We run supermarkets and want to spare shoppers the work of pushing a trolley. For a pilot we need a shopping cart that drives itself and follows its shopper, 100 carts a year.

1. Follow a shopper who wears our ranging wristband, from up to 5 m away, at up to 1.2 m/s.
2. Hand out the wristband (50 x 40 x 25 mm when closed) once the shopper's code is accepted, and keep it shut away until then.
3. Carry 10 kg in a removable basket of at least 25 litres, and another 10 kg low down, including a drinks pack of 300 x 250 x 300 mm.
4. At most 650 mm wide, 800 mm long and 1,200 mm high, and at most 50 kg empty.
5. Turn on the spot within a 900 mm circle.
6. Climb 1:12 ramps fully loaded, and keep driving over dips and ridges of 8 mm.
7. Run for 6 hours on a charge. The battery must come out with the cart standing.
8. Stop buttons within reach in front and behind, which work without software. After a stop or loss of power, halt within 0.6 m from full speed with full load on a dry level floor, and hold on the ramp.
9. Staff can free a dead cart and push it, without tools. It must not drive while freed or charging.
10. Notice people, feet, low objects and drops ahead, and obstacles behind when it backs up.
11. Keep all wheels on the floor when 200 N is pressed down anywhere on the upper edge.
12. Carry our tablet: 250 x 174 x 9 mm, VESA 75, 5 V, 10 W.
13. Spilled drinks must not reach the electrics.
14. Build cost up to EUR 4,500 per cart, with no more than EUR 25,000 of tooling in total.

## Design

**What the store floor asks for**

The pieces weigh an estimated 48 kg, 5 kg of it ballast. With the cables I allow 49 kg for the empty cart, so 69 kg loaded. On a 1:12 ramp the slope takes 69 x 9.81 x 0.083 = 56 N, and rolling at 2% another 14 N. A shopper leaning 200 N on the upper edge is the worst load on the structure and on stability.

**1. Put the driven axle in the middle**

Two separately driven wheels turn the cart on the spot. With the axle at the middle of the base, the furthest point is a corner of the front rail, 389 mm away, so the circle is 0.78 m. An axle 230 mm further back would put the rail 608 mm away and need over 1.2 m.

The base is an oval, 556 x 652 mm at its seam, so that no corner swings out.

**2. Stand the body on castors and press the wheels down**

With rigid drive wheels and castors at both ends, a dip would leave the drive wheels hanging. Instead, four 75 mm castors carry the body. The drive wheels sit on trailing arms, 122 mm behind their pivot, and swing 5 degrees each way: 122 x sin 5° = 10.6 mm.

Two springs of 2 N/mm, compressed 19 mm, push 76 N down 154 mm behind the pivot. That gives 96 N at the wheels, and the axle's own weight brings it to about 195 N. The pivot lies 70 mm above the floor, so forward thrust adds 70/122 = 0.57 of itself to the wheel load. Braking takes as much away.

Independent arms lose. The castors stand only 140 mm apart, because they must swivel inside the round skirt. A 200 N lean on the ring's side, 292 mm out, gives 200 x (292 - 70) = 44 N m about a castor, against (481 - 195) N x 0.07 m = 20 N m from the body. So a 36 x 10 mm steel bar ties both arms into one axle with a 467 mm track. A dip under one wheel then makes the cart lean: 8/467 is 1 degree.

The rail lies 187 mm ahead of the front castors' wheels. Without ballast the rear castors of the empty cart carry an estimated 51 N, and it would nod from 51 x 442/187 = 120 N on the rail. Castors further forward would not swivel inside the skirt. So three 8 mm steel plates, 5 kg together, lie on the deck above the rear castors, under the bolts of two pillars. They add 49 x 427/442 = 47 N there, and the cart nods only from (51 + 47) x 442/187 = 232 N.

**3. Hub motors with brakes that need no power**

The ramp needs 70 N x 0.0825 m / 2 = 2.9 N m per wheel. A bought 6.5 inch hub motor is rated at 6.5 N m and reaches 1.2 m/s at 140 rpm. It needs no reducer, and its bearings are inside. The grip needed is 70/(195 + 40) = 0.30.

Each motor has a spring-applied brake of 4 N m. Together they give 8/0.0825 = 97 N, which stops 69 kg in 0.51 m, plus 0.06 m while the brakes close. The flat on each axle is clamped in its arm. The 15 N m peak reaction is 2.8 kN at the flat's edge, less than the preload of one of the four M5 screws.

**4. One column, so the low tray stays open**

Side posts would close the sides to a drinks pack. One column at the front leaves a C that is open at the back and on both sides, and gives the sensors a clear face.

Its spine is two steel tubes, 20 x 40 x 2 mm. A 200 N lean on the ring's rear edge acts 582 mm behind them: 116 N m. Basket load and ring weight bring that to about 160 N m, or some 45 MPa at the tubes' screw holes. The spine bolts through the deck into pillars. The 5 mm chassis, the 3 mm deck and eight pillars form a box around the electrics.

**5. Basket, tray and wristband**

The round basket holds about 32 litres. It rests on the ring and on two struts, and lifts out. The tray sits on a 3 mm aluminium plate, with its load 266 mm above the floor.

The wristband lies in a drawer in the column that tilts out 35 degrees. A small servo moves it and holds it shut against about 3 N.

**6. Seeing the shopper, feet and edges**

- Two ranging anchors, 351 mm apart in the ring, find the wristband.
- A laser scanner looks through a 420 mm slit, with a depth camera above it.
- Four short-range sensors look down for feet and drops.
- Five ultrasonic sensors cover the tail.
- The front skirt is held only at its sides, so its nose can press a contact strip 1 mm behind it.

**7. Power, stopping and cables**

Six hours at 88 W is 528 Wh. A pack of 25.9 V and 20.8 Ah holds 539 Wh. A 30 A fuse and the main switch feed the drive contactor; a 5 A fuse feeds the control board.

Both stop buttons have a 30 mm mushroom head, as a small button's 9 mm cap is hard to strike. The front one reaches 34 mm into the column, which is 78 mm deep there.

Both stop buttons cut the contactor coil and both brakes directly. The release handle's switch and the charging plug act on the same circuit, so a freed or charging cart cannot drive. The handle pulls both brake levers through Bowden cables.

Motor leads leave through the hollow axles and pass lined notches in the chassis, with slack for the arms. The long supply leads are clipped under the deck, and the leads for the upper units run up inside the column.

**8. Processes for 100 carts and a small tooling budget**

Injection moulds for shells this size would exceed the tooling limit.

- Large shells: ABS, formed over simple tools, trimmed by router and painted. This asks for draft: 5 degrees on the skirt, 8 on the tray, 13 on the basket.
- Formed walls vary, so the fixing blocks of the front skirt and base cover slide in slots and are bonded in place. The adhesive fills gaps up to 2 mm.
- Small complex pieces: printed PA12.
- Plates and brackets: laser cut, and bent where needed.
- Arms: milled aluminium. Shaft: turned from square steel bar.
- Spine and ring frame: welded mild steel.
- Bought: motors, castors, battery, driver, computer, sensors, switchgear and tablet.

**Assembly**

1. Fit buffers, pillars and castors to the chassis.
2. Build the arms on their shaft, add cross bar and springs, bolt the axle under the chassis and clamp in the motors.
3. Fit release handle, contact strip, electronics and scanner.
4. Close the deck and bolt on the ballast, spine and camera.
5. Fit the base cover, tray and seal.
6. Close the column with its drawer and front stop button.
7. Add struts, ring frame, rear stop button, ring top and tablet.
8. Fit the front skirt, slide in the battery, fit the rear skirt and drop in the basket.

**Service**

Four screws free the rear skirt, whose sensor lead has slack and a coupling. Unplug the battery, open its strap and slide it out to the left. Switch, fuses, charging socket and release handle are reached through the skirt's window.

**Check against the brief**

1. Following: 1.2 m/s met, with 84 W up the ramp from 500 W of motors; 5 m range to be tested.
2. Wristband: it fits the drawer, 56 mm wide and 29 mm deep inside. Keeping it shut away: missed; the servo's 0.18 N m gives way to about 3 N at the drawer's upper edge. The drawer needs a latch that holds without power and lets go only once the code is accepted; its housing must make room for that.
3. Loads: met; 32 litres against 25, and for the drinks pack 300 x 370 mm of floor and 399 mm of height under the struts. 10 kg puts some 5 MPa in the basket's floor and 20 MPa in the tray's plate, an eighth of their strength at most.
4. Size: met, 584 x 704 x 1,050 mm of 650 x 800 x 1,200. Mass: 49 kg estimated, to be weighed.
5. Turning: met, 0.78 of 0.9 m.
6. Ramp: met, 2.9 of 6.5 N m per wheel. Dips: 10.6 mm of wheel travel keeps the drive wheels down, but the castors' climb out is to be tested. Ridges: to be tested; a square 10 mm edge from rest is estimated to need 220 N and a tyre friction of 0.69.
7. Running time: 6.1 h calculated, to be tested. Ageing soon takes that 2% margin, so the pack must grow. Battery removal: met, 150 mm wide between pillars some 170 mm apart.
8. Stop buttons: met, 791 mm up in front and 803 mm behind, and wired to work without software. Stopping: 0.57 m calculated, to be tested. Braking unloads the wheels to 195 - 0.57 x 97 = 140 N, so the tyres need a friction of 0.69. Where a floor gives less, here or at ridges, stiffer springs must press them down. Ramp hold: met, 97 N against 56 N, with a friction of 56/163 = 0.34 nose down.
9. Freeing and interlock: met, by hand; the handle's switch and the charging plug each keep the contactor open.
10. Sensing: to be tested. Only the nose senses contact.
11. Lean: on the rail, the empty cart takes a calculated 232 N before it nods, to be tested with the basket out. At the side, 200 N x 0.292 m = 58 N m is more than the 195 N x 0.234 m = 46 N m that the drive wheels take before the far one lifts. The castors add at least (286 + 200) N x 0.04 m = 19 N m, so the cart does not tip there. Whether a wheel lifts hangs on the stiffness of arms and tyres, to be worked out and tested; if one does, the axle needs more load. Behind, the ring overhangs the castors by only 112 mm, so the rail governs.
12. Tablet: met, VESA 75, and 2 A of the 3.2 A at 5 V.
13. Spills: to be tested. The tray has a rim seal and sealed screws, and the deck is closed over the battery.
14. Cost: neither the cart nor its tooling is costed; both need quotes before release. Formed shells, printed small parts, laser-cut plates and bought drives serve it.

The model that follows still lacks the drawer latch. It must be in before you hand out wristbands.

design.py (build123d, millimetres) builds the pieces and their assembly, and ends with product, the parts list, where each made piece names the folder of its shop programs. Its other words: bodies: what moves as one, the first standing still; joins: how the copies of a body hold; joints: a tree, each at 0 in the pose drawn; holds_by: the pair that keeps a setting, or hand, or load; stops: copies that meet at the end of a range; couples: gears, screws, belts and cables; rolls: how it runs on the floor; springs: their two ends; cables: drawn only; order: each copy with the way it comes from, and how far; show: about six seconds of the product at work; along: threaded on before the wire is fixed; in_place: wound, tied or threaded where it sits; carries: the load of its use; yearly: how many are made in a year; spec: the ratings, loads, sizes and flows of such a product; drives: what moves each axis; tools: tool points with their payload. Part 1 of 4:

FILE: design.py
"""Shopping cart that follows its shopper: two braked hub motors on sprung rockers, four castors, a C-shaped body, a basket and a tablet."""
import math
from functools import cache
from itertools import accumulate

from build123d import *

# The column end is the front (-y); the drive axle lies along x.

LOW = (Align.CENTER, Align.CENTER, Align.MIN)
HIGH = (Align.CENTER, Align.CENTER, Align.MAX)
SIDES = (-1, 1)
CLEAR = {3: 3.4, 4: 4.5, 5: 5.5, 6: 6.6, 8: 9}  # clearance holes


def tan(degrees):
    return math.tan(math.radians(degrees))


def cos(degrees):
    return math.cos(math.radians(degrees))


def sin(degrees):
    return math.sin(math.radians(degrees))


def around(radius, angle, centre_y):
    """x and y at that angle from straight ahead."""
    return radius * sin(angle), centre_y - radius * cos(angle)


def pairs(*points):
    """Each point on the left and on the right."""
    return [(side * x, *rest) for x, *rest in points for side in SIDES]


def square(dx, dy=None):
    return pairs((dx / 2, -(dy or dx) / 2), (dx / 2, (dy or dx) / 2))


# ---- Shells
WALL = 3  # ABS, as formed
BOND = 0.1  # glue line; the adhesive fills up to 2, where a formed wall comes out thinner
SEAM = 0.6  # gap between two shells
FIT = 0.5  # round a printed or laser-cut piece that lies in an opening
BASE_OVAL = (278, 326, 270)  # half width, half length, radius of the ends
NOSE_Y = BASE_OVAL[2] - BASE_OVAL[1]  # centre of all the arcs of the front
SKIRT_Z, WAIST_Z, COLUMN_Z, RING_Z, RING_TOP = 27, 217, 394, 824, 876
SKIRT_DRAFT, COVER_DRAFT = 5, 1.1
AXLE_Z = 82.5
FLARE_X = 280  # where the wheel arch's lip is trimmed
FLARE_FLANK = [(286, 80), (257, 108), (230, 157)]  # x, radius: the arc that blends the lip into the skirt
SLIT_W, SLIT_Z, SLIT_CORNER = 420, 180, 22
COLUMN_FOOT_R, COLUMN_TOP_R = BASE_OVAL[2] - (COLUMN_Z - WAIST_Z) * tan(COVER_DRAFT), 283
COLUMN_LEAN = math.degrees(math.atan2(COLUMN_TOP_R - COLUMN_FOOT_R, RING_Z - COLUMN_Z))
BACK_Y, BACK_STRAIGHT_Z, BACK_R = -256, 540, 440  # the column's back: flat above that height, an arc below it
BACK_TURN = math.degrees(math.asin((BACK_STRAIGHT_Z - COLUMN_Z) / BACK_R))
BACK_END = BACK_TURN - 0.4  # its sheet ends just above the well's wall
WELL_RIM_Z, WELL_FLOOR_Z, WELL_DRAFT, WELL_Y = 305, 263, 8, 2
WELL_OVAL = (215, 278, 192)  # at the rim
WELL_FRONT_Y, WELL_CORNER, WELL_ROUND = -244, 30, 8  # its front wall, under the column's back
WELL_PLATE_T, WELL_PLATE_INSET, WELL_PLATE_Y = 3, 20, -210  # the plate that carries its floor
TRIM_T, TRIM_LIP, TRIM_LEG, TRIM_SQUEEZE = 2, 5.5, (1.5, 5), 0.3  # the rubber trim on its rim
THROAT = [(-200, 348), (-153, 322), (-50, WELL_RIM_Z)]  # y, z: the C from the side, on from the column's foot
BAND = [  # the bevel that runs round the C: a point on its outer ridge, and one on its inner edge
    ((250, -320, 821), (250, -256, 816)),
    ((195, -320, 819), (197, -256, 814)),
    ((146, -320, 809), (150, -256, 803)),
    ((112, -320, 784), (117, -256, 780)),
    ((95, -320, 747), (101, -256, 745)),
    ((90, -320, 700), (96, -256, 700)),
    ((94, -316, 630), (101, -256, 630)),
    ((103, -310, 545), (110, -256, 550)),
    ((112, -302, 463), (122, -252, 475)),
    ((122, -295, 394), (139, -240, 418)),
    ((145, -281, 338), (154, -219, 374)),
    ((176, -258, 298), (174, -188, 340)),
    ((208, -225, 262), (190.5, -149, 321)),
    ((242, -172, 233), (204.5, -103, 309)),
    ((266, -100, 223), (216, -52, 305)),
    ((278, 0, 223), (220, 15, 305)),
    ((262, 116, 223), (203.5, 112, 305)),
    ((206, 230, 223), (155, 209, 305)),
    ((110, 302, 223), (83, 266, 305)),
    ((0, 326, 223), (0, 285, 305)),
]
RING_OVAL, RING_Y = (292, 321, COLUMN_TOP_R), -18
RING_DRAFT, RING_BEVEL, RING_ROUND = 3, 13, 8
BASKET_Y, BASKET_Z, BASKET_DRAFT = 10, 683, 13
BASKET_MOUTH_R, BASKET_RIM_R, BASKET_CORNER, BASKET_LIP = 253, 274, 22, 7  # the mouth is measured inside, at the ring's top
BASKET_HOLE, BASKET_COLUMNS, BASKET_ROWS, BASKET_PITCH, BASKET_FIRST_Z = 8, 90, 10, 16, 858
BASKET_SECTORS = 9
INSERT_ENDS = [(347, 47), (738, 37)]  # height and radius of the round ends; it narrows from the foot seam up
BUTTON_Z = 791  # the front stop button
TIE, TIE_Z = (40, 28), 198  # lap behind the skirt's seam
SONAR_ANGLES, SONAR_Z, SONAR_D, SONAR_L = (-60, -30, 0, 30, 60), 195, 18, 25  # ultrasonic sensors round the tail and its flanks
SONAR_PLUG_AT, SONAR_PLUG_L = (-165, 120), 34  # their M8 coupling, in a clip under the deck

# ---- Insert, camera window and wristband drawer
INSERT_DEPTH, INSERT_T, INSERT_BEVEL, INSERT_RISE = 9, 2.2, 14, 6.5  # its floor lies this deep under the nose
INSERT_LAP, INSERT_LOW_Z, INSERT_HIGH_Z = 9, 393.8, 395  # glue flange, and the seam between its two parts
EAR_ZS = (430, 760)  # where it is screwed to the spine
WINDOW_Z, WINDOW, BEZEL, PANE_T = 496.5, (28, 145), (46, 162, 3), 2
BEZEL_ROUND, LAMP_AT, LAMP_D = 2, (8.5, 25), 3  # the camera's lamp shows through a hole in the pane
DRAWER_Z, DRAWER_W, DRAWER_LOW, DRAWER_HIGH = 654, 70, -35, 54  # its opening, measured from the height of the pivot
DRAWER_OPEN = 35
BIN_X = DRAWER_W / 2 - 1.5
UPPER_INSERT = (INSERT_HIGH_Z, sum(INSERT_ENDS[1]) - SEAM)
PIVOT_DEPTH, SWEEP_R, BIN_R = 43, 54, 66.5  # pivot behind the floor; arcs of the drawer's foot and cheeks
PRINT_T = 2  # wall of printed nylon
HOUSING_Y, HOUSING_DEPTH = (-58, 72), 60
HOUSING_SCREWS = [(side * 43.5, y) for side in SIDES for y in (-47, 62)]
HOUSING_BOSS, HOUSING_LUG = 5, 3
SERVO_X, SERVO_EARS, SERVO_EAR_T = 46.8, (-19.2, 8.6), 2.5  # 13 g micro servo: seat and ear holes
SERVO, SERVO_AX, SERVO_UP, SERVO_BOSS, SPLINE_D = (22.8, 12.2, 22.7), 6.1, 6.8, (11.6, 4), 4.8
HORN_Z, HORN_T, HORN_L, HORN_W, HORN_HUB = 13.5, 1.5, 15, 5, 7.2
PIN_D, PIN_L, PIN_SEAT = 3, 12, 3.3  # ISO 2338
CAMERA, CAMERA_Y, CAMERA_PITCH = (30, 40, 165), -311, 30  # depth camera, upright

# ---- Castors: four on the chassis, so that the body stands on them alone. They are as far out as they can swivel in the skirt.
CASTOR_X, CASTOR_Y = 70, 221
CASTORS = pairs((CASTOR_X, -CASTOR_Y), (CASTOR_X, CASTOR_Y))
CASTOR_D, CASTOR_W, CASTOR_H, CASTOR_OFF = 75, 25, 100, 30  # wheel, height and trail
CASTOR_PL, CASTOR_PW, CASTOR_PT = 77, 67, 2.5  # plate, long across the cart
CASTOR_HX, CASTOR_HY, CASTOR_HOLE = 61.5, 51.5, 8.2  # its holes for M8
CASTOR_HUB, CASTOR_AXLE, CASTOR_T, CASTOR_RACE, CASTOR_RH = 32, 8, 2.5, 50, 9  # fork and swivel bearing
CASTOR_BOLTS = [(x + dx, y + dy) for x, y in CASTORS for dx, dy in square(CASTOR_HX, CASTOR_HY)]

# ---- Chassis and deck
CHASSIS_Z, CHASSIS_T, CHASSIS_INSET = CASTOR_H, 5, 24  # on the castors' plates
FLOOR_Z = CHASSIS_Z + CHASSIS_T
DECK_T, DECK_INSET = 3, 8
DECK_Z = WAIST_Z + DECK_T
PILLAR_FLATS, PILLAR_THREAD = 17, 22  # hexagon bar
PILOT_D, PILOT_L, PILOT_HOLE = 11.7, 2.5, 12  # on both ends of a pillar
ROCKER_X, ROCKER_W, ROCKER_Y, ROCKER_Z = 150, 60, -122, 70  # middle and width of a rocker, and its pivot
NOSE_PILLARS = pairs((CASTOR_X - CASTOR_HX / 2, CASTOR_HY / 2 - CASTOR_Y))  # one bolt of each castor goes into a pillar
REAR_PILLARS = pairs((CASTOR_X + CASTOR_HX / 2, CASTOR_Y + CASTOR_HY / 2))
SHAFT_PILLARS, MID_PILLARS = pairs((52, ROCKER_Y)), pairs((105, 58))
FRONT_PILLARS = NOSE_PILLARS + SHAFT_PILLARS
PILLARS = FRONT_PILLARS + REAR_PILLARS + MID_PILLARS
CASTOR_NUTS = [bolt for bolt in CASTOR_BOLTS if bolt not in PILLARS]
CUT_OUTS = [(206, 92), (176, 56), (116, 30), (86, 14)]  # for tyre, brake, axle clamp and motor cable: from x outward, and half the length
CUT_CORNER = 4
EDGING_T, EDGING_LIP = 1.5, (3, 1)  # grommet strip in each motor cable's notch: its back, and its lips
WELL_POSTS = pairs((105, -120), (105, 120))
BALLAST_N, BALLAST_T, BALLAST_W, BALLAST_Y = 3, 8, 240, 180  # steel plates on the deck's rear end, from that y back; the rear pillars' bolts hold them
GROMMETS, GROMMET_D = pairs((18, -160)), 20
SKIRT_ANGLES, SKIRT_SCREW_R = (-70, -60, 60, 70), 235  # the front skirt is held at its sides, so that its nose can give
BUMPER_HALF, BUMPER_OUT, BUMPER_LIP = 54, 10, (8, 1.5)  # contact strip on the chassis's edge, 1 behind that nose
TAIL_ANGLES, TAIL_BLOCK, TAIL_PITCH = (-55, -24, 24, 55), (36, 15), 22  # the rear skirt's blocks, from straight behind; the battery passes over them
TAIL_SCREW_Z = FLOOR_Z + 8
SEAT_Z = 7.5  # under the head of an M4 x 12 in a printed piece
BLOCK_SLOT = 8.5  # a block slides in or out to meet its shell's wall
COVER_BLOCKS, COVER_SCREW_R, COVER_ARM = (48, 135), 200, 5  # front and rear angle
COVER_SCREWS = pairs(around(COVER_SCREW_R, COVER_BLOCKS[0], NOSE_Y), around(COVER_SCREW_R, COVER_BLOCKS[1], -NOSE_Y))

# ---- Drive wheels: 6.5 inch hub motors with spring-applied brakes
HUB_X = 205  # between brake and hub
TYRE_Z, TYRE_W, RIM_R = 6, 45, 64  # along the axle from there
CAP_Z = TYRE_Z + TYRE_W
CAP_R, CAP_H, SPOKES = (62, 50), 22, 3
AXLE_D, AXLE_PLAY, AXLE_L, AXLE_FLAT, AXLE_BORE = 16, 0.04, 55, 6, 8
BRAKE_D, BRAKE_L = 87, 25  # the axle's shoulder lies behind the brake
LEVER_R, LEVER, LEVER_Z, LEVER_PIN = 80, (12, 3), -6, 5  # its release lever: to the cable, section, place along the axle, pivot
LEVER_TURN, LEVER_SWING = 65, 8  # it points so far back from straight down, and swings inward
BEARING, BEARING_ZS = (17, 35, 10), (5, 41)  # 6003
STATOR_R, STATOR_SLOTS = 55.5, 27

# ---- Rockers: trailing arms, one for each drive wheel. A cross bar makes them one axle, which steadies the body sideways, and two springs press it down.
# The wheels carry 195 N at rest, and 0.57 of their thrust more, as the pivot lies 70 up and 122 ahead.
ROCK = 5  # degrees each way: the wheels follow a dip or a hump of 10
LUG_W, CLAMP_T, CLAMP_GAP, CLAMP_PITCH, CLAMP_THREAD = 48, 10, 0.5, (36, 32), 16
CLAMP_W = 50
CLAMP_Z = AXLE_Z + AXLE_FLAT
LUG_Z, BEAM_LOW, TIP_Y = CLAMP_Z - CLAMP_GAP, ROCKER_Z - 15, ROCKER_Y - 50
CROSS_Y, CROSS, CROSS_PITCH, CROSS_THREAD = 32, (36, 10), 36, 18  # the cross bar, under the rockers' tails
HEEL_Y = CROSS_Y + CROSS[0] / 2
ROCKER = [(TIP_Y, ROCKER_Z), (ROCKER_Y - 18, BEAM_LOW), (HEEL_Y, BEAM_LOW), (HEEL_Y, LUG_Z - 10), (LUG_W / 2, LUG_Z), (TIP_Y, LUG_Z)]  # from the side
CROSS_BOLTS = pairs(*[(ROCKER_X + side * CROSS_PITCH / 2, CROSS_Y) for side in SIDES])
BUFFER, BUFFER_H, TIP_BUFFER_H = (20, 16.8), 5, 8  # under the chassis: one ends the way up, and one over the tip the way down
BUFFER_Y, TIP_BUFFER_Y = (ROCKER_Y + way * ((CHASSIS_Z - high - ROCKER_Z - (LUG_Z - ROCKER_Z) / cos(ROCK)) / tan(ROCK) - BUFFER[1] / 2) for way, high in ((1, BUFFER_H), (-1, TIP_BUFFER_H)))
SPRINGS, SPRING_D, SPRING_WIRE, SPRING_COILS, SPRING_FREE = pairs((80, CROSS_Y)), 24, 1.8, 5, 60  # 2 N/mm
SPRING_SEAT_T = 2
SPRING_Z = BEAM_LOW + SPRING_SEAT_T
SPRING_L = CHASSIS_Z - SPRING_SEAT_T - SPRING_Z
BUSH = (16, 18, 17, 24, 1)  # bore, seat, length, flange, flange thickness
BUSH_OVERSIZE = 0.08  # as sold, for an H7 seat
SHAFT_BAR, JOURNAL_D, END_PLAY, SHAFT_THREAD = 20, 15.94, 0.3, 20  # square bar with turned ends
JOURNAL_L = ROCKER_W + 2 * BUSH[4] + END_PLAY
SHAFT_X = ROCKER_X - ROCKER_W / 2 - BUSH[4] + JOURNAL_L  # its ends
PACKER = (24, 30, CHASSIS_Z - ROCKER_Z - SHAFT_BAR / 2)

# ---- Brake release: a locking pull handle under the tail, with a Bowden cable to each brake's lever
HANDLE_Y, HANDLE_Z, HANDLE_D, HANDLE_L, HANDLE_PULL = 283, 82, 16, 60, 12  # the bracket's face, axis, thread, barrel and travel
HANDLE_W, HANDLE_SCREWS, HANDLE_LEAD_AT = 52, pairs((18, 264)), (0, 243)  # bracket, and the hole for its switch's lead

# ---- Scanner and its slit
SHEET_T = 2  # bent brackets
SCANNER_Y, SCANNER_Z, SCANNER = -272, 141, (60, 60, 86)
SCANNER_HOOD_Z, SCANNER_SCREWS = 45, pairs((22, SCANNER_Y))
BRACKET_W, BRACKET_YS, BRACKET_SCREWS = 104, (-211, -237, -308), pairs((25, -220))  # heel, upright, tip
LINER_BACK_Y, LINER_SLOPE, LINER_TURN = -216, 6, 45
LINER_POSTS, POST_L = pairs((44, -302)), 40
LINER_BOSSES = pairs((140, -210))
LINER_SEAT_Z = SCANNER_Z + POST_L + 3.5
EYE, EYE_DIP, EYE_R = (24, 14, 9), 30, 242  # floor sensors under the slit's roof, above the scanner's plane
EYES, EYE_LEAD_X = [(-41, -65), (-20, -20), (20, 20), (41, 65)], -120  # their angles round the nose and the ways they look; the notch for their lead

# ---- Spine and ring frame
PLATE_T, HEAD_T, BRACE_T = 6, 8, 3
TUBE, TUBE_X, TUBE_WALL, TUBE_CORNER = (20, 40), 75, 2, 3
TUBE_BACK = BACK_Y - WALL
TUBE_FRONT = TUBE_BACK - TUBE[1]
TUBE_Z, FRAME_Z = DECK_Z + PLATE_T, RING_Z + WALL
SOLE_X, SOLE_YS = 92, (-303, -108)
GUSSET = [(TUBE_BACK, TUBE_Z), (-112, TUBE_Z), (-112, 234), (-200, 255), (-233, 255), (-253, 330), (TUBE_BACK, 330)]
HEAD = [(80, -305), (110, -285), (110, TUBE_BACK)]
HEAD_SCREWS = pairs((50, -291), (99, -274))
BRACE_H = 50
CLIP, CLIP_H, CLIP_BORE, CLIP_Y, CLIP_ZS = 16, 7, 9, -283, (350, 600)  # cable clips on the tubes' inner faces
CLIP_X = TUBE_X - TUBE[0] / 2
LOOM_X, LOOM_YS = 125, (10, 170)  # cable clips under the deck
HOOP_R, HOOP = 269, 20
CRESCENT_HALF, CRESCENT_INSET, LOOM_AT, LOOM_D = 50, 6, (0, -286), 16
RING_SCREWS = [side * angle for angle in (60, 115, 173) for side in SIDES]
HOOP_SCREWS = [around(HOOP_R, angle, BASKET_Y) for angle in RING_SCREWS]
POD_W, POD_YS, POD_EAR, PALM_Z = 46, (259, 298), 10, 803  # the pod of the rear stop button, under the ring, and that button's height
PALM_D, PALM_COLLAR, PALM_COLLAR_H, PALM_NUT, PALM_NUT_H, PALM_PANEL, PALM_MAX_PANEL = 16, 20, 5, 20, 4, 2, 3.5  # its body, nut and panel
PALM_HEAD, PALM_HEAD_H, PALM_RISE, PALM_TRAVEL = 30, 14, 27, 4  # its mushroom
PALM_DEEP, PALM_BLOCKS, PALM_BLOCK_W, PALM_BLOCK_L, PALM_TERM_W, PALM_TERM_T, PALM_TERM_L = 28, 2, 8.8, 17.8, 2.8, 0.5, 6  # its contacts and tabs
RAIL_Y, RAIL, RAIL_Z = -374, (8, 32), FRAME_Z + PLATE_T  # middle of its front; thickness and height; underside
RAIL_BENDS, RAIL_END = [(446, 28.5), (50, 100)], 55  # radius and angle from the middle out; straight end
RAIL_SCREWS, RAIL_THREAD, RAIL_NOTCH = (8, 24), 9, 10  # from each end
BAR_CORNER, NOTCH_Z = 1.5, RAIL_Z + RAIL[1] + 1
STAY_D, STAY_Z = 20, RAIL_Z + RAIL[1] / 2  # between the ring and the rail's middle
STAY_PEG, STAY_HOLE = 6, 6.5
COLLAR_W, COLLAR_T, COLLAR_ZS = 22, 4, (RAIL_Z, NOTCH_Z + 7)  # the arches round the rail's ends
STRUT, STRUT_R, STRUT_Z, STRUT_END_Y = (20, 15), 85, 540, -125
STRUT_SCREW_ZS, PAD_Y, PAD = (548, 570), -140, (10, 3)
BACK_EDGE = [(140, 395), (129.5, 430), (121, 460), (112.5, 500), (107, 540), (102, 580), (96.5, 630), (92.3, 680), (92.6, 720),
             (96.5, 745), (103, 765), (111.5, 780), (123, 792), (136, 801), (149, 807), (171, 814), (188, 817)]  # x, z

# ---- Tablet and its foot
TABLET, SCREEN = (250, 174, 9), (217, 136)
TABLET_Y, TABLET_Z, TABLET_LEAN = -287, 979.5, 42  # the middle of its back
VESA = 75  # VESA MIS-D, M4
FOOT_W, FOOT_YS = 98, (-320, -280)
FOOT_T, FOOT_FLOOR = 4, 8
FOOT_SCREWS = pairs((20, -310), (20, -290))
LEAD_AT, LEAD_D = (0, -292), 14  # the tablet's lead and its plug come up inside the foot
ANCHORS, ANCHOR = (-37, 37), (44, 22, 8)  # angles from straight ahead
ANCHOR_R = 292

# ---- Electrics
# With the rear skirt off, its plug pulled and its strap opened, the battery slides out to the left, between two pillars and over the castors' nuts.
BATTERY, BATTERY_AT, BATTERY_PLAY = (170, 150, 75), (16, 153), 0.4
RUNNER, RUNNER_LIP, RUNNER_PITCH = (18, 17), 15, 120  # it lies on two runners: shelf and height, lip, screws
BATTERY_Z = FLOOR_Z + RUNNER[1]
PACK_PLUG, PACK_PLUG_AT = (36, 24, 16), (BATTERY_AT[0] - BATTERY[0] / 2, 190, 175)  # on its left end
STRAP, STRAP_Y, STRAP_SLOT = (25, 2), 128, (8, 32)  # the strap runs through two slots of the chassis
RUNNER_Y = (BATTERY[1] - RUNNER[0]) / 2 + BATTERY_PLAY
RUNNER_SCREWS = [(BATTERY_AT[0] + x, BATTERY_AT[1] + y) for x, y in square(RUNNER_PITCH, 2 * RUNNER_Y)]
DRIVER, DRIVER_AT, DRIVER_PITCH = (150, 97, 31), (0, -50), (140, 60)
DRIVER_PLUGS = {"left": (-45, 30), "right": (45, 30), "bus": (-40, -35), "minus": (20, -35), "plus": (36, -35)}
COMPUTER, COMPUTER_AT = (110, 110, 50), (0, -50)
COMPUTER_PORTS = {"power": -42, "serial": -28, "scanner": -12, "speaker": 4, "tablet": 20, "camera": 36}  # along its left side
PORT_Z = 36  # under the deck
BOARD, BOARD_AT, BOARD_PITCH, BOARD_POST = (120, 96, 1.6), (-138, -112), (112, 88), 10
BOARD_Z = FLOOR_Z + BOARD_POST
PLUG_ROW, PLUG_COLUMN = 41, 54
BOARD_PLUGS = {
    **{name: (x, PLUG_ROW) for name, x in {"supply": -42.5, "computer": -22, "scanner": -10, "coil": 3, "left brake": 15, "right brake": 25, "stop": 39}.items()},
    **{name: (PLUG_COLUMN, y) for name, y in {"serial": 24, "driver": 10, "interlock": -3, "sonar": -17}.items()},
    **{name: (x, -PLUG_ROW) for name, x in {"tablet": -42, "servo": -31, "left anchor": -17, "right anchor": -2, "floor": 13, "imu": 30, "bumper": 44}.items()},
}
CONTACTOR_AT, BUSBAR_AT, IMU_AT, SPEAKER_AT = (115, -115), (160, -115), (0, -150), (0, 35)
UNIT_PITCH, FLANGE_T = 56, 3  # the small units have two ears each
CONTACTOR, BUSBAR, IMU, SPEAKER = (40, 44, 45), (18, 44, 12), (36, 40, 14), (44, 44, 30)
STUD_PITCH = 13
TERMINAL_H = 8  # plugs and screw terminals stand this high on their units
SERVICE_Y, SERVICE_Z, SERVICE_W = 300, 140, 130
SERVICE_WINDOW, SERVICE_WINDOW_Z, SERVICE_CORNER = (116, 118), 111, 12  # in the rear skirt, for the panel, and for the release handle with its grip turned upright
SERVICE_SCREWS = pairs((56, 282))
SOCKET_AT, SWITCH_AT, FUSES_AT = (-36, SERVICE_Z + 15), (0, SERVICE_Z), [(36, SERVICE_Z), (-36, SERVICE_Z - 15)]  # x and z
SOCKET_D, SWITCH_D, FUSE_D = 16, 22, 15  # their threads
SWITCH_L, FUSE_L, SOCKET_L, TAB_Y = 40, 42, 14, 5  # from the panel's face to the tips of their terminals
DRIVER_SCREWS = [(DRIVER_AT[0] + x, DRIVER_AT[1] + y) for x, y in square(*DRIVER_PITCH)]
COMPUTER_SCREWS = [(COMPUTER_AT[0] + x, COMPUTER_AT[1] + y) for x, y in square(VESA)]
BOARD_SCREWS = [(BOARD_AT[0] + x, BOARD_AT[1] + y) for x, y in square(*BOARD_PITCH)]
UNIT_SCREWS = [(x, y + side * UNIT_PITCH / 2) for x, y in (CONTACTOR_AT, BUSBAR_AT, IMU_AT, SPEAKER_AT) for side in SIDES]
SKIRT_SCREWS = [around(SKIRT_SCREW_R, angle, NOSE_Y) for angle in SKIRT_ANGLES]
TAIL_BLOCK_SCREWS = [(x + along * cos(angle), y - along * sin(angle)) for angle in TAIL_ANGLES for x, y in [around(SKIRT_SCREW_R, 180 - angle, -NOSE_Y)]
                     for along in (-TAIL_PITCH / 2, TAIL_PITCH / 2)]
CHASSIS_THREADS = {3: BOARD_SCREWS, 4: DRIVER_SCREWS + UNIT_SCREWS + BRACKET_SCREWS + SERVICE_SCREWS + HANDLE_SCREWS + RUNNER_SCREWS + TAIL_BLOCK_SCREWS + SPRINGS}

# ---- Bent brackets: their middle lines, in y and z
MID = SHEET_T / 2
BRACKET_LINE = [(BRACKET_YS[0], MID), (BRACKET_YS[1], MID), (BRACKET_YS[1], SCANNER_Z - FLOOR_Z - MID), (BRACKET_YS[2], SCANNER_Z - FLOOR_Z - MID)]
HANDLE_LINE = [(HANDLE_Y - 27, -MID), (HANDLE_Y - MID, -MID), (HANDLE_Y - MID, HANDLE_Z - 14 - CHASSIS_Z)]
SERVICE_LINE = [(SERVICE_Y - 28, MID), (SERVICE_Y - MID, MID), (SERVICE_Y - MID, SERVICE_Z + 38 - FLOOR_Z)]

# ---- Standard fasteners
PITCH = {3: 0.5, 4: 0.7, 5: 0.8, 6: 1, 8: 1.25}
CORE = {3: 2.5, 4: 3.3, 5: 4.2, 6: 5, 8: 6.8}  # tap drills
CAP_HEAD = {3: (5.5, 2.5), 4: (7, 3), 5: (8.5, 4), 6: (10, 5), 8: (13, 6)}  # ISO 4762: head, key
BUTTON_HEAD = {3: (5.7, 1.65, 2), 4: (7.6, 2.2, 2.5), 5: (9.5, 2.75, 3), 6: (10.5, 3.3, 4)}  # ISO 7380: head, height, key
PAN_HEAD = {2: (3.8, 1.6), 2.9: (5.5, 2.4)}  # tapping screws: head, height
HEAT_INSERT, HEAT_HOLE = (5, 6), 8  # M4, drawn at the size of its hole, without the knurl that melts in
CLINCH = (7.9, 2, 5.4, 0.9)  # M4: body and shank
RIVET_NUT, RIVET_HEAD, RIVET_NECK = (7, 12), (10, 1), (5.6, 6.5)  # M5: hole and length; head; bore and depth of its neck
WASHER, NYLON_WASHER = (5.3, 10, 1), (4.3, 9, 0.8)  # ISO 7089 M5, and M4
LOCK_NUT = (13, 6.8, 12.2, 9.2)  # ISO 7040 M8: across flats and its height, collar and whole height
WIDE_WASHER = {4: (4.3, 12, 1), 8: (8.4, 24, 2)}  # ISO 7093
FLANGE_HEAD = (13, 8.1, 18, 1.2)  # DIN 6921 M8: across flats, height, flange and its edge


class Oval(BaseSketchObject):
    """Four tangent arcs, long along y, grown by `grow` all round."""

    def __init__(self, half_w, half_l, end_r, grow=0.0, mode=Mode.ADD):
        c = half_l - end_r
        side_r = (half_w**2 + c**2 - end_r**2) / (2 * (half_w - end_r))
        turn, r = math.atan2(c, side_r - half_w), end_r + grow
        x, y = r * math.cos(turn), c + r * math.sin(turn)
        arcs = [Edge.make_three_point_arc((s * x, -s * y), (s * (half_w + grow), 0), (s * x, s * y)) for s in SIDES]
        arcs += [Edge.make_three_point_arc((s * x, s * y), (0, s * (half_l + grow)), (-s * x, s * y)) for s in SIDES]
        face = Face(Wire(arcs))
        super().__init__(face if face.normal_at().Z > 0 else -face, mode=mode)


class Tapped(BasePartObject):
    """A blind thread at each location, and the tap drill three pitches deeper."""

    def __init__(self, d, depth):
        with BuildPart() as hole:
            Cylinder(d / 2, depth, align=HIGH)
            Cylinder(CORE[d] / 2, depth + 3 * PITCH[d], align=HIGH)
        super().__init__(hole.part, mode=Mode.SUBTRACT)


def holes(d, places):
    return Sketch([Face(Wire.make_circle(d / 2, Plane((x, y, 0)))) for x, y in places])


def circles(builder, d):
    return [e for e in builder.edges().filter_by(GeomType.CIRCLE) if abs(e.radius - d / 2) < 0.01]


def from_above(places, z):
    return [Location((x, y, z)) for x, y in places]


def from_below(places, z):
    return [Location((x, y, z), (180, 0, 0)) for x, y in places]


def from_behind(places, y):
    """At each x and z, with their own z toward the back."""
    return [Location((x, y, z), (-90, 0, 0)) for x, z in places]


def both_ends(length):
    return from_above([(0, 0)], length) + from_below([(0, 0)], 0)


def facing_front(y):
    """A sketch plane at y whose x and y are the cart's x and z; it extrudes toward the front."""
    return Plane.XZ.offset(-y)


def layer(z0, z1):
    return Solid.make_box(800, 800, z1 - z0, Plane((-400, -400, z0)))


def nose_r(z):
    """Radius of the white body's front about NOSE_Y."""
    lean = COLUMN_LEAN if z > COLUMN_Z else -COVER_DRAFT
    return COLUMN_FOOT_R + (z - COLUMN_Z) * tan(lean)


def skirt_r(z):
    return BASE_OVAL[2] - (WAIST_Z - z) * tan(SKIRT_DRAFT)


def basket_r(z):
    return BASKET_MOUTH_R - (RING_TOP - z) * tan(BASKET_DRAFT)


@cache
def skirt_body(wall=0.0, past=0.0):
    """The skirt as a solid, or what lies a wall's thickness inside it."""
    with BuildPart() as body:
        with BuildSketch(Plane.XY.offset(WAIST_Z + past)):
            Oval(*BASE_OVAL, past * tan(SKIRT_DRAFT) - wall / cos(SKIRT_DRAFT))
        extrude(amount=SKIRT_Z - WAIST_Z - 2 * past, taper=SKIRT_DRAFT)
        with BuildSketch(Plane.XY.offset(AXLE_Z)) as flare:
            with BuildLine():
                ThreePointArc(*FLARE_FLANK)
                Polyline(FLARE_FLANK[2], (150, FLARE_FLANK[2][1]), (150, -20), (FLARE_X + 26, -20), FLARE_FLANK[0])
            make_face()
            if wall:
                offset(amount=-wall, kind=Kind.INTERSECTION)
            split(bisect_by=Plane.XZ, keep=Keep.BOTTOM)
        right = revolve(axis=Axis((0, 0, AXLE_Z), (1, 0, 0)))
        mirror(right, Plane.YZ)
        add(layer(SKIRT_Z - past, WAIST_Z + past), mode=Mode.INTERSECT)
    return body.part


@cache
def slit_prism(inset=0.0):
    with BuildPart() as prism:
        with BuildSketch(facing_front(-150)):
            with Locations((0, SLIT_Z + 50)):
                RectangleRounded(SLIT_W - 2 * inset, 100 - 2 * inset, SLIT_CORNER - inset)
        extrude(amount=200)
    return prism.part


def skirt_half(side):
    with BuildPart() as half:
        add(skirt_body())
        add(skirt_body(WALL, 2), mode=Mode.SUBTRACT)
        split(bisect_by=Plane.XY.offset(WAIST_Z - SEAM), keep=Keep.BOTTOM)
        split(bisect_by=Plane((0, side * SEAM / 2, 0), z_dir=(0, side, 0)))  # two halves that meet over the wheels
        Box(2 * FLARE_X, 800, WAIST_Z, align=LOW, mode=Mode.INTERSECT)
    return half.part


def make_skirt_front():
    with BuildPart() as skirt:
        add(skirt_half(-1))
        add(slit_prism(), mode=Mode.SUBTRACT)
    return skirt.part


def on_tail(angle, z):
    """On the rear skirt, at that angle from straight behind, looking outward."""
    outward = (sin(angle) * cos(SKIRT_DRAFT), cos(angle) * cos(SKIRT_DRAFT), -sin(SKIRT_DRAFT))
    return Plane((*around(skirt_r(z), 180 - angle, -NOSE_Y), z), (cos(angle), -sin(angle), 0), outward)


SONARS = [on_tail(angle, SONAR_Z) for angle in SONAR_ANGLES]
TAIL_SCREWS = [on_tail(angle, TAIL_SCREW_Z) for angle in TAIL_ANGLES]


def make_skirt_rear():
    with BuildPart() as skirt:
        add(skirt_half(1))
        with BuildSketch(facing_front(400)):  # window for the switch, fuses, charging socket and release handle
            with Locations((0, SERVICE_WINDOW_Z)):
                RectangleRounded(*SERVICE_WINDOW, SERVICE_CORNER)
        extrude(amount=150, mode=Mode.SUBTRACT)
        with Locations(*SONARS):
            Cylinder(SONAR_D / 2 + 0.25, 20, mode=Mode.SUBTRACT)
        with Locations(*TAIL_SCREWS):  # a size over, as the shell is formed
            Cylinder(CLEAR[5] / 2, 20, mode=Mode.SUBTRACT)
    return skirt.part


def make_skirt_tie():
    """Bonded in the front skirt, over a wheel; the rear skirt slides onto it, and so lies flush."""
    with BuildPart() as tie:
        with BuildSketch(Plane.YZ):
            with Locations((0, TIE_Z)):
                RectangleRounded(*TIE, 5)
        extrude(amount=BASE_OVAL[0])
        add(skirt_body(WALL + BOND, 2), mode=Mode.INTERSECT)
        add(skirt_body(2 * WALL + BOND, 2), mode=Mode.SUBTRACT)
    return tie.part


@cache
def band(wall=0.0):
    """The bevel round the C as one ruled face that runs on past both of its edges."""
    rows = [[Vector(p) for p in row] for row in BAND]
    rows += [[Vector(-p.X, p.Y, p.Z) for p in row] for row in rows[-2::-1]]
    steps = [0, *accumulate(((b[0] + b[1] - a[0] - a[1]) / 2).length for a, b in zip(rows, rows[1:]))]
    face = Face.make_surface_from_curves(*(Edge.make_spline([row[k] for row in rows], parameters=steps) for k in (0, 1)))
    inward = -wall if face.normal_at(0.5, 0.5).Y > 0 else wall
    count, ridge, edge = 160, [], []
    for i in range(count + 1):
        a, b = (face.position_at(i / count, v) + face.normal_at(i / count, v) * inward for v in (0, 1))
        way = (b - a).normalized()
        ridge.append(a - way * 20)
        edge.append(b + way * 50)
    return Face.make_surface_from_curves(*(Edge.make_spline(points, parameters=list(range(count + 1))) for points in (ridge, edge)))


def back_point(turn, past=0.0):
    """y and z on the arc of the column's back."""
    return Vector(BACK_Y + BACK_R - (BACK_R - past) * cos(turn), BACK_STRAIGHT_Z - (BACK_R - past) * sin(turn))


@cache
def throat_line(past=0.0):
    """The C from the side, in y and z, from the column's foot to the well's rim, moved `past` into its opening."""
    ends = [(sin(BACK_TURN), -cos(BACK_TURN), 0), (1, 0, 0)]
    curve = Edge.make_spline([back_point(BACK_TURN), *map(Vector, THROAT)], ends)
    if past:
        ways = [(curve @ (k / 12), curve % (k / 12)) for k in range(13)]
        curve = Edge.make_spline([p + Vector(-t.Y, t.X) * past for p, t in ways], ends)
    return curve


@cache
def throat(past=0.0):
    """The opening of the C, right through the cart's width."""
    with BuildPart() as opening:
        with BuildSketch(Plane.YZ):
            with BuildLine():
                add(curve := throat_line(past))
                ThreePointArc(back_point(0, past), back_point(BACK_TURN / 2, past), curve @ 0)
                Polyline(curve @ 1, (400, (curve @ 1).Y), (400, 900), (BACK_Y + past, 900), back_point(0, past))
            make_face()
        extrude(amount=350, both=True)
    return opening.part


def inside_band(blank, wall):
    return max(blank.solid().split(band(wall), keep=Keep.ALL), key=lambda part: part.volume)


@cache
def cover_body(wall=0.0, past=0.0):
    with BuildPart() as blank:
        with BuildSketch(Plane.XY.offset(WAIST_Z - past)):
            Oval(*BASE_OVAL, past * tan(COVER_DRAFT) - wall)
        extrude(amount=COLUMN_Z - WAIST_Z + 2 * past, taper=COVER_DRAFT)
        add(throat(past), mode=Mode.SUBTRACT)
    return inside_band(blank.part, wall)


@cache
def nose(wall=0.0, past=0.0):
    """The cone that the column's front is part of."""
    grow = past * tan(COLUMN_LEAN)
    return Solid.make_cone(COLUMN_FOOT_R - grow - wall, COLUMN_TOP_R + grow - wall, RING_Z - COLUMN_Z + 2 * past, Plane((0, NOSE_Y, COLUMN_Z - past), (0, 1, 0), (0, 0, 1)))


@cache
def column_body(wall=0.0, past=0.0, back=None):
    with BuildPart() as blank:
        add(nose(wall, past))
        add(throat(past if back is None else back), mode=Mode.SUBTRACT)
    parts = blank.part.solid().split(band(wall), keep=Keep.ALL)
    return min(parts, key=lambda part: abs(part.center().X))


def insert_outline(grow=0.0):
    (z0, r0), (z1, r1) = INSERT_ENDS
    right = [(r0 + grow, z0), (r0 + grow, COLUMN_Z), (r1 + grow, z1)]
    left = [(-x, z) for x, z in right]
    sides = [Edge.make_line(a, b) for row in (right, left) for a, b in zip(row, row[1:])]
    ends = [Edge.make_three_point_arc(right[2], (0, z1 + r1 + grow), left[2]), Edge.make_three_point_arc(left[0], (0, z0 - r0 - grow), right[0])]
    return Face(Wire(sides + ends))


@cache
def insert_prism(grow=0.0):
    return Solid.extrude(facing_front(-280) * insert_outline(grow), (0, -80, 0))


def make_base_cover():
    with BuildPart() as cover:
        add(cover_body())
        add(cover_body(WALL, 4), mode=Mode.SUBTRACT)
        add(insert_prism(), mode=Mode.SUBTRACT)
    return cover.part


BUTTON_AT = Plane((0, NOSE_Y - nose_r(BUTTON_Z), BUTTON_Z), (1, 0, 0), (0, -cos(COLUMN_LEAN), -sin(COLUMN_LEAN)))


def make_column_front():
    with BuildPart() as shell:
        add(column_body())
        add(column_body(WALL, 4), mode=Mode.SUBTRACT)
        add(layer(COLUMN_Z + SEAM, RING_Z - SEAM), mode=Mode.INTERSECT)
        add(insert_prism(), mode=Mode.SUBTRACT)
        with Locations(BUTTON_AT):
            Cylinder(PALM_D / 2 + 0.2, 20, mode=Mode.SUBTRACT)
    return shell.part


@cache
def well_body(wall=0.0, top=COLUMN_Z):
    """The well's drafted cup: an oval, flat where it closes the column's foot."""
    front = WELL_FRONT_Y + wall / cos(WELL_DRAFT) - (top - COLUMN_Z) * tan(WELL_DRAFT)
    with BuildPart() as cup:
        with BuildSketch(Plane.XY.offset(top)) as plan:
            with Locations((0, WELL_Y)):
                Oval(*WELL_OVAL, (top - WELL_RIM_Z) * tan(WELL_DRAFT) - wall / cos(WELL_DRAFT))
            split(bisect_by=Plane((0, front, 0), z_dir=(0, 1, 0)))
            fillet(plan.vertices().group_by(Axis.Y)[0], WELL_CORNER - wall + (top - COLUMN_Z) * tan(WELL_DRAFT))
        extrude(amount=WELL_FLOOR_Z + wall - top, taper=WELL_DRAFT)
        fillet(cup.edges().group_by(Axis.Z)[0], WELL_ROUND - wall)
    return cup.part


def make_well():
    with BuildPart() as well:
        add(well_body())
        add(well_body(WALL, COLUMN_Z + 4), mode=Mode.SUBTRACT)
        add(throat(), mode=Mode.SUBTRACT)
        with Locations(*[(x, y, WELL_FLOOR_Z) for x, y in WELL_POSTS]):
            Cylinder(CLEAR[4] / 2, 10, mode=Mode.SUBTRACT)
    return well.part


def make_well_plate():
    with BuildPart() as plate:
        with BuildSketch() as plan:
            with Locations((0, WELL_Y)):
                Oval(*WELL_OVAL, -WELL_PLATE_INSET)
            split(bisect_by=Plane((0, WELL_PLATE_Y, 0), z_dir=(0, 1, 0)))
            fillet(plan.vertices().group_by(Axis.Y)[0], WELL_CORNER)
            add(holes(CLEAR[4], WELL_POSTS), mode=Mode.SUBTRACT)
        extrude(amount=WELL_PLATE_T)
    return plate.part


def make_well_trim():
    """Stuck over the well's edge; its lip presses on the cover, and shuts the gap between the two."""
    leg_t, leg = TRIM_LEG
    with BuildPart() as trim:
        add(well_body(-TRIM_LIP))
        add(throat(-TRIM_SQUEEZE), mode=Mode.INTERSECT)
        add(well_body(WALL) & throat(-leg))
        add(well_body(WALL + leg_t, COLUMN_Z + 4), mode=Mode.SUBTRACT)
        add(throat(TRIM_T - TRIM_SQUEEZE), mode=Mode.SUBTRACT)
    return trim.part


def ring_hole_r(z, wall=0.0):
    return basket_r(z) + (WALL + 1.5 + wall) / cos(BASKET_DRAFT)


@cache
def rail_line():
    """The right half of the rail's middle line, from the front to its end in the ring."""
    with BuildLine(mode=Mode.PRIVATE) as line:
        start, way = (0, RAIL_Y), (1, 0)
        for radius, angle in RAIL_BENDS:
            arc = JernArc(start, way, radius, angle)
            start, way = arc @ 1, arc % 1
        PolarLine(start, RAIL_END, direction=way)
    return line.wire()


def rail_end(back):
    p = rail_line() @ 1 - (rail_line() % 1) * back
    return p.X, p.Y


def rail_screws():
    return pairs(*map(rail_end, RAIL_SCREWS))


@cache
def ring_body(wall=0.0, past=0.0):
    """The ring as a solid, or the channel inside it."""
    bevel_z = RING_TOP - RING_BEVEL - wall * tan(22.5 - RING_DRAFT / 2)
    with BuildPart() as ring:
        with BuildSketch(Plane.XY.offset(RING_Z - past)):
            with Locations((0, RING_Y)):
                Oval(*RING_OVAL, past * tan(RING_DRAFT) - wall)
        extrude(amount=bevel_z - RING_Z + past, taper=RING_DRAFT)
        extrude(ring.faces().sort_by(Axis.Z)[-1], amount=RING_TOP - wall - bevel_z, taper=45)
        fillet([e for e in ring.edges() if e.bounding_box().min.Z > bevel_z - 1 and e.bounding_box().size.Z < 0.01], RING_ROUND - wall)
        with Locations((0, BASKET_Y, RING_Z - 50)):
            Cone(ring_hole_r(RING_Z - 50, wall), ring_hole_r(RING_Z + 70, wall), 120, align=LOW, mode=Mode.SUBTRACT)
        fillet(ring.faces().sort_by(Axis.Z)[-1].inner_wires()[0].edges(), RING_ROUND - 1 - wall)
    return ring.part


RING_FRONT = facing_front(RING_Y - RING_OVAL[1])


def make_ring_top():
    with BuildPart() as ring:
        add(ring_body())
        add(ring_body(WALL, 2), mode=Mode.SUBTRACT)
        with BuildSketch(Plane.XY.offset(NOTCH_Z)):
            for a, b in zip(pairs(rail_end(RAIL_END - 14)), pairs(rail_end(RAIL_END - 28))):
                SlotCenterPoint(a, b, RAIL_NOTCH)
        extrude(amount=-50, mode=Mode.SUBTRACT)
        with BuildSketch(Plane.XY.offset(RING_TOP)):
            add(holes(CLEAR[4], FOOT_SCREWS))
            add(holes(LEAD_D, [LEAD_AT]))
        extrude(amount=-2 * WALL, mode=Mode.SUBTRACT)
        extrude(RING_FRONT * holes(STAY_HOLE, [(0, STAY_Z)]), amount=-3 * WALL, mode=Mode.SUBTRACT)
    return ring.part


def make_rail_stay():
    """Bonded on the ring; the rail comes to bear on it when it is pushed."""
    with BuildPart() as stay:
        extrude(facing_front(RAIL_Y + RAIL[0] / 2 + 0.3) * holes(STAY_D, [(0, STAY_Z)]), amount=-40)
        add(ring_body(-BOND), mode=Mode.SUBTRACT)
        extrude(RING_FRONT * holes(STAY_PEG, [(0, STAY_Z)]), amount=-2 * WALL)
    return stay.part


def make_collar_right():
    """Bonded on the ring, it frames the notch that the rail's end passes through."""
    way, (low, high) = rail_line() % 1, COLLAR_ZS
    with BuildPart() as collar:
        with BuildSketch(Plane((*rail_end(RAIL_END), 0), (-way.Y, way.X, 0), way)) as arch:
            with Locations((0, low)):
                Rectangle(COLLAR_W, high - low, align=(Align.CENTER, Align.MIN))
            fillet(arch.vertices().group_by(Axis.Y)[-1], COLLAR_W / 2 - 1)
            RectangleRounded(RAIL[0] + 2 * FIT, 2 * (RAIL_Z + RAIL[1] + FIT), BAR_CORNER, mode=Mode.SUBTRACT)
        extrude(amount=RAIL_END)
        add(ring_body(-COLLAR_T), mode=Mode.INTERSECT)
        add(ring_body(-BOND), mode=Mode.SUBTRACT)
    return collar.part


def make_collar_left():
    with BuildPart() as collar:
        mirror(make_collar_right(), Plane.YZ)
    return collar.part


def basket_line():
    """The basket's inside, from its middle out over the rim, in radius and height."""
    floor, rim = BASKET_Z + WALL, RING_TOP + WALL
    return [(0, floor), (basket_r(floor), floor), (basket_r(rim), rim), (BASKET_RIM_R, rim)]


def basket_holes():
    """One sector of the perforation, about +x, column by column: each hole's place on the inside of the wall, looking outward.
    A sector's holes lie parallel, so that the router cuts them at one setting"""
    count, outward = BASKET_COLUMNS // BASKET_SECTORS, (cos(BASKET_DRAFT), 0, -sin(BASKET_DRAFT))
    heights = [BASKET_FIRST_Z - k * BASKET_PITCH for k in range(BASKET_ROWS)]
    angles = [360 * (k - (count - 1) / 2) / BASKET_COLUMNS for k in range(count)]
    return [Plane((basket_r(z) * cos(angle), basket_r(z) * sin(angle), z), (0, 1, 0), outward).location for angle in angles for z in heights]


def make_basket():
    inside = basket_line()
    out = WALL / cos(BASKET_DRAFT)
    outside = [(BASKET_RIM_R, RING_TOP), (basket_r(RING_TOP) + out, RING_TOP), (basket_r(BASKET_Z) + out, BASKET_Z), (0, BASKET_Z)]
    with BuildPart() as sector:
        with BuildSketch(Plane.XZ) as section:
            Polygon(*inside, *outside, align=None)
            for corner, radius in ((inside[1], BASKET_CORNER - WALL), (outside[2], BASKET_CORNER), (inside[2], BASKET_LIP), (outside[1], BASKET_LIP - WALL)):
                fillet(section.vertices().sort_by_distance(corner)[0], radius)
        revolve(axis=Axis.Z, revolution_arc=360 / BASKET_SECTORS)
        with Locations(Rot(Z=180 / BASKET_SECTORS)), Locations(*basket_holes()):
            Cylinder(BASKET_HOLE / 2, 4 * WALL, mode=Mode.SUBTRACT)
    skin = [f for f in sector.faces() if f.geom_type != GeomType.PLANE or abs(f.normal_at().Z) > 0.5]
    return Solid(Shell([Rot(Z=360 * k / BASKET_SECTORS) * f for k in range(BASKET_SECTORS) for f in skin]))


def floor_plane(z):
    """The insert's flat floor at a height: x across, y up, z to the front."""
    lean = COLUMN_LEAN if z > COLUMN_Z else -COVER_DRAFT
    return Plane((0, NOSE_Y - nose_r(z) + INSERT_DEPTH, z), (1, 0, 0), (0, -cos(lean), -sin(lean)))


DRAWER_FLOOR = floor_plane(DRAWER_Z)

PIVOT = DRAWER_FLOOR.offset(-PIVOT_DEPTH)
WINDOW_FACE = floor_plane(WINDOW_Z).offset(BEZEL[2])


def nose_cone(z0, z1, wall=0.0):
    return Solid.make_cone(nose_r(z0) - wall, nose_r(z1) - wall, z1 - z0, Plane((0, NOSE_Y, z0), (0, 1, 0), (0, 0, 1)))


@cache
def insert_dish(z0, z1):
    """The silver dish between two heights, with the flange that is bonded behind the shell."""
    z = (z0 + z1) / 2
    floor = floor_plane(z)
    with BuildPart() as dish:
        add(insert_prism(-FIT) & nose_cone(z0, z1))
        add(insert_prism(INSERT_LAP) & nose_cone(z0, z1, WALL + BOND))
        split(bisect_by=floor.offset(-INSERT_T))
        sections = [floor.offset(h) * Pos(0, -z) * insert_outline(grow) for h, grow in ((0, -INSERT_BEVEL), (INSERT_RISE, -1.5), (INSERT_DEPTH + 2, -1.5))]
        loft(sections, ruled=True, mode=Mode.SUBTRACT)
    return dish.part


def make_insert_lower():
    with BuildPart() as insert:
        add(insert_dish(INSERT_ENDS[0][0] - INSERT_ENDS[0][1] - INSERT_LAP - 1, INSERT_LOW_Z))
    return insert.part


def make_insert_upper():
    with BuildPart() as ears:
        with BuildSketch(facing_front(TUBE_FRONT)):
            for z in EAR_ZS:
                with Locations(*pairs((TUBE_X, z))):
                    Circle(7)
                with Locations((0, z)):
                    Rectangle(2 * TUBE_X, 5)
        extrude(amount=40)
        add(nose_cone(*UPPER_INSERT, WALL + BOND), mode=Mode.INTERSECT)
        add(insert_prism(1), mode=Mode.SUBTRACT)
    with BuildPart() as bezel:
        with BuildSketch():
            RectangleRounded(*BEZEL[:2], 10)
        extrude(amount=-BEZEL[2] - 1)
        fillet(bezel.edges().group_by(Axis.Z)[-1], BEZEL_ROUND)
    with BuildPart() as insert:
        add(insert_dish(*UPPER_INSERT))
        add(ears.part)
        with Locations(facing_front(TUBE_FRONT)), Locations(*[p for z in EAR_ZS for p in pairs((TUBE_X, z))]):
            Cylinder(HEAT_INSERT[0] / 2, HEAT_HOLE, align=LOW, mode=Mode.SUBTRACT)
        add(WINDOW_FACE * bezel.part)
        for inset, depth in ((0, PANE_T + BOND), (2, 10)):
            with BuildSketch(WINDOW_FACE):
                RectangleRounded(WINDOW[0] - 2 * inset, WINDOW[1] - 2 * inset, 3)
            extrude(amount=-depth, mode=Mode.SUBTRACT)
        with Locations(DRAWER_FLOOR.offset(-INSERT_T - HOUSING_BOSS)), Locations(*HOUSING_SCREWS):
            Cylinder(4, HOUSING_BOSS + 1, align=LOW)
            Cylinder(1.15, HOUSING_BOSS + 2.5, align=LOW, mode=Mode.SUBTRACT)
        extrude(DRAWER_FLOOR * drawer_opening(), amount=INSERT_DEPTH + 2, both=True, mode=Mode.SUBTRACT)
        with Locations(PIVOT):  # the drawer's foot swings in under the lip
            Cylinder(SWEEP_R + SEAM, DRAWER_W - 0.2, rotation=(0, 90, 0), mode=Mode.SUBTRACT)
    return insert.part


def drawer_opening(inset=0.0):
    with BuildSketch(mode=Mode.PRIVATE) as opening:
        with Locations((0, (DRAWER_LOW + DRAWER_HIGH) / 2)):
            RectangleRounded(DRAWER_W - 2 * inset, DRAWER_HIGH - DRAWER_LOW - 2 * inset, 5 - inset)
    return opening.sketch


def make_pane():
    with BuildPart() as pane:
        with BuildSketch():
            RectangleRounded(WINDOW[0] - 2 * FIT, WINDOW[1] - 2 * FIT, 3 - FIT)
            add(holes(LAMP_D, [LAMP_AT]), mode=Mode.SUBTRACT)
        extrude(amount=PANE_T)
    return pane.part


def across(x):
    """A sketch plane of the drawer at x: its x points to the back, its y up."""
    return Plane((x, 0, 0), (0, 0, -1), (1, 0, 0))


def make_drawer_front():
    """Shut, about its pivot: y up, z to the front."""
    with BuildPart() as front:
        add(PIVOT.location.inverse() * insert_dish(*UPPER_INSERT))
        extrude(drawer_opening(SEAM), amount=2 * PIVOT_DEPTH, mode=Mode.INTERSECT)
        with BuildSketch(across(0)):
            Circle(SWEEP_R)
            with Locations((0, DRAWER_HIGH / 2)):
                Rectangle(4 * PIVOT_DEPTH, DRAWER_HIGH)
        extrude(amount=DRAWER_W, both=True, mode=Mode.INTERSECT)
    return front.part


def make_drawer_bin():
    """The black scoop that holds the wristband, bonded behind the front."""
    face = INSERT_T + BOND - PIVOT_DEPTH
    mouth = math.sqrt(BIN_R**2 - face**2) - 1
    with BuildPart() as scoop:
        with BuildSketch(across(0)):
            with BuildLine():
                Polyline((0, BIN_R), (13, 8), (-8, -30), (face, -30), (face, mouth - 1))
                RadiusArc((face, mouth - 1), (0, BIN_R), BIN_R)
            make_face()
        extrude(amount=BIN_X, both=True)
        with BuildSketch(across(0)):
            Polygon((face + PRINT_T, PRINT_T - 30), (-9.2, PRINT_T - 30), (10.9, 8.3), (-3.4, BIN_R + 6), (face + PRINT_T, BIN_R + 6), align=None)
        extrude(amount=BIN_X - PRINT_T, both=True, mode=Mode.SUBTRACT)
        with BuildSketch(across(BIN_X)):  # boss and pocket for the servo's horn
            SlotCenterPoint((-HORN_L / 2 * cos(DRAWER_OPEN), HORN_L / 2 * sin(DRAWER_OPEN)), (0, 0), 13)
        extrude(amount=-5)
        with BuildSketch(across(BIN_X)):
            add(Rot(Z=180 - DRAWER_OPEN) * horn_outline(0.25))
        extrude(amount=SERVO_X - HORN_Z - HORN_T - BIN_X - 0.2, mode=Mode.SUBTRACT)
        with Locations(across(FIT - DRAWER_W / 2)):  # boss for the pin; its face keeps the scoop on the horn
            Cylinder(5, 7, align=LOW)
            Cylinder(PIN_D / 2 + 0.2, 7, align=LOW, mode=Mode.SUBTRACT)
    return scoop.part


def horn_outline(grow=0.0):
    with BuildSketch(mode=Mode.PRIVATE) as horn:
        SlotCenterPoint((HORN_L / 2, 0), (0, 0), HORN_W + 2 * grow)
        Circle(HORN_HUB / 2 + grow)
    return horn.sketch


def make_drawer_housing():
    """The black box behind the insert, about the drawer's pivot."""
    mouth, half, (low, high) = PIVOT_DEPTH - INSERT_T, DRAWER_W / 2 + PRINT_T, HOUSING_Y
    with BuildPart() as housing:
        with Locations((0, (low + high) / 2, mouth)):
            Box(2 * half, high - low + 2 * PRINT_T, HOUSING_DEPTH - INSERT_T, align=HIGH)
        with BuildSketch(Plane.XY.offset(mouth - HOUSING_BOSS)):
            for x, y in HOUSING_SCREWS:
                SlotCenterPoint((x * 0.88, y), (x, y), 9)
        extrude(amount=-HOUSING_LUG)
        with Locations(*[(x, y, mouth) for x, y in HOUSING_SCREWS]):
            Hole(CLEAR[3] / 2, 10)
        with Locations(across(half)), Locations(*[(0, y) for y in SERVO_EARS]):
            Box(9, 4.4, SERVO_X - SERVO_EAR_T - half, align=LOW)
        with Locations(across(SERVO_X - SERVO_EAR_T)), Locations(*[(0, y) for y in SERVO_EARS]):
            Hole(1.6 / 2, 8.3)
        with Locations(across(-half)):
            Cylinder(5, 4, align=HIGH)
            Cylinder(PIN_SEAT / 2, 12, mode=Mode.SUBTRACT)
        with BuildSketch(across(half)):  # the servo's collar and horn pass the wall
            add(Rot(Z=180) * horn_outline(0.6))
            SlotCenterPoint((0, -1.8), (0, 0), 12.4)
        extrude(amount=-PRINT_T, mode=Mode.SUBTRACT)
        with Locations((0, (low + high) / 2, mouth)):
            Box(DRAWER_W, high - low, HOUSING_DEPTH - INSERT_T - PRINT_T, align=HIGH, mode=Mode.SUBTRACT)
    return housing.part


def make_column_back():
    """A flat sheet whose foot is bent hot to follow the C."""
    with BuildPart() as back:
        with BuildSketch(Plane.YZ):
            with BuildLine():
                for past in (0, -WALL):
                    ThreePointArc(*[back_point(turn, past) for turn in (0, BACK_END / 2, BACK_END)])
                Line(back_point(BACK_END), back_point(BACK_END, -WALL))
                Polyline(back_point(0), (BACK_Y, RING_Z - SEAM), (TUBE_BACK, RING_Z - SEAM), back_point(0, -WALL))
            make_face()
        extrude(amount=250, both=True)
        with BuildSketch(facing_front(0)):
            with BuildLine():
                Spline(*BACK_EDGE)
                Polyline(BACK_EDGE[-1], (BACK_EDGE[-1][0], RING_Z), (0, RING_Z))
                Polyline(BACK_EDGE[0], (BACK_EDGE[0][0], COLUMN_Z), (0, COLUMN_Z))
                mirror(about=Plane.YZ)
            make_face()
        extrude(amount=300, mode=Mode.INTERSECT)
        with BuildSketch(facing_front(BACK_Y)):
            add(holes(WASHER[1] + 2 * FIT, pairs(*[(TUBE_X, z) for z in STRUT_SCREW_ZS])))
            add(holes(CLEAR[4], pairs((TUBE_X, EAR_ZS[1]))))
        extrude(amount=WALL, mode=Mode.SUBTRACT)
    return back.part


def make_ring_bottom():
    with BuildPart() as ring:
        with BuildSketch():
            with Locations((0, RING_Y)):
                Oval(*RING_OVAL, -WALL - 2 * FIT - WALL * tan(RING_DRAFT))
            with Locations((0, BASKET_Y)):
                Circle(ring_hole_r(FRAME_Z, WALL) + 2 * FIT, mode=Mode.SUBTRACT)
            add(offset(head_outline(), 1.5, mode=Mode.PRIVATE), mode=Mode.SUBTRACT)
            add(holes(7, FOOT_SCREWS[:2]), mode=Mode.SUBTRACT)
            add(holes(9, rail_screws()), mode=Mode.SUBTRACT)
            add(holes(CLEAR[4], HOOP_SCREWS), mode=Mode.SUBTRACT)
            with Locations((0, BASKET_Y + HOOP_R - HOOP / 2 - 8)):  # the rear stop button's lead comes up inside the hoop
                RectangleRounded(32, 16, 3, mode=Mode.SUBTRACT)
        extrude(amount=WALL)
    return ring.part


PALM_AT = Location((0, POD_YS[1], PALM_Z), (-90, 0, 0))


def make_stop_pod():
    """The yellow ground of the rear stop button. It hangs on the ring's two rear screws, and the ring's bottom is its lid."""
    (front, back), deep = POD_YS, 2 * (RING_Z - PALM_Z)
    with BuildPart() as pod:
        with BuildSketch(Plane.XY.offset(RING_Z)):
            SlotCenterPoint((0, HOOP_SCREWS[-1][1]), HOOP_SCREWS[-1], 18)
            add(holes(CLEAR[4], HOOP_SCREWS[-2:]), mode=Mode.SUBTRACT)
        extrude(amount=-POD_EAR)
        for wall, mode in ((0, Mode.ADD), (WALL, Mode.SUBTRACT)):
            with BuildSketch(Plane.XY.offset(RING_Z)):
                with Locations((0, (front + back) / 2)):
                    RectangleRounded(POD_W - 2 * wall, back - front - 2 * wall, 5 - wall)
            extrude(amount=wall - deep, mode=mode)
        with Locations(PALM_AT):
            Cylinder(PALM_D / 2 + 0.2, 2 * WALL, mode=Mode.SUBTRACT)
    return pod.part


def make_ring_block():
    """Bonded under the ring's top, it stands on the hoop; -y points outward."""
    high = RING_TOP - WALL - BOND - FRAME_Z - HOOP
    with BuildPart() as block:
        with BuildSketch(Plane.YZ):
            Polygon((7, 0), (7, high - 2), (5, high), (0, high), (-8, high - 9), (-8, 0), align=None)
        extrude(amount=12, both=True)
        Cylinder(HEAT_INSERT[0] / 2, HEAT_HOLE + 1, align=LOW, mode=Mode.SUBTRACT)
    return block.part
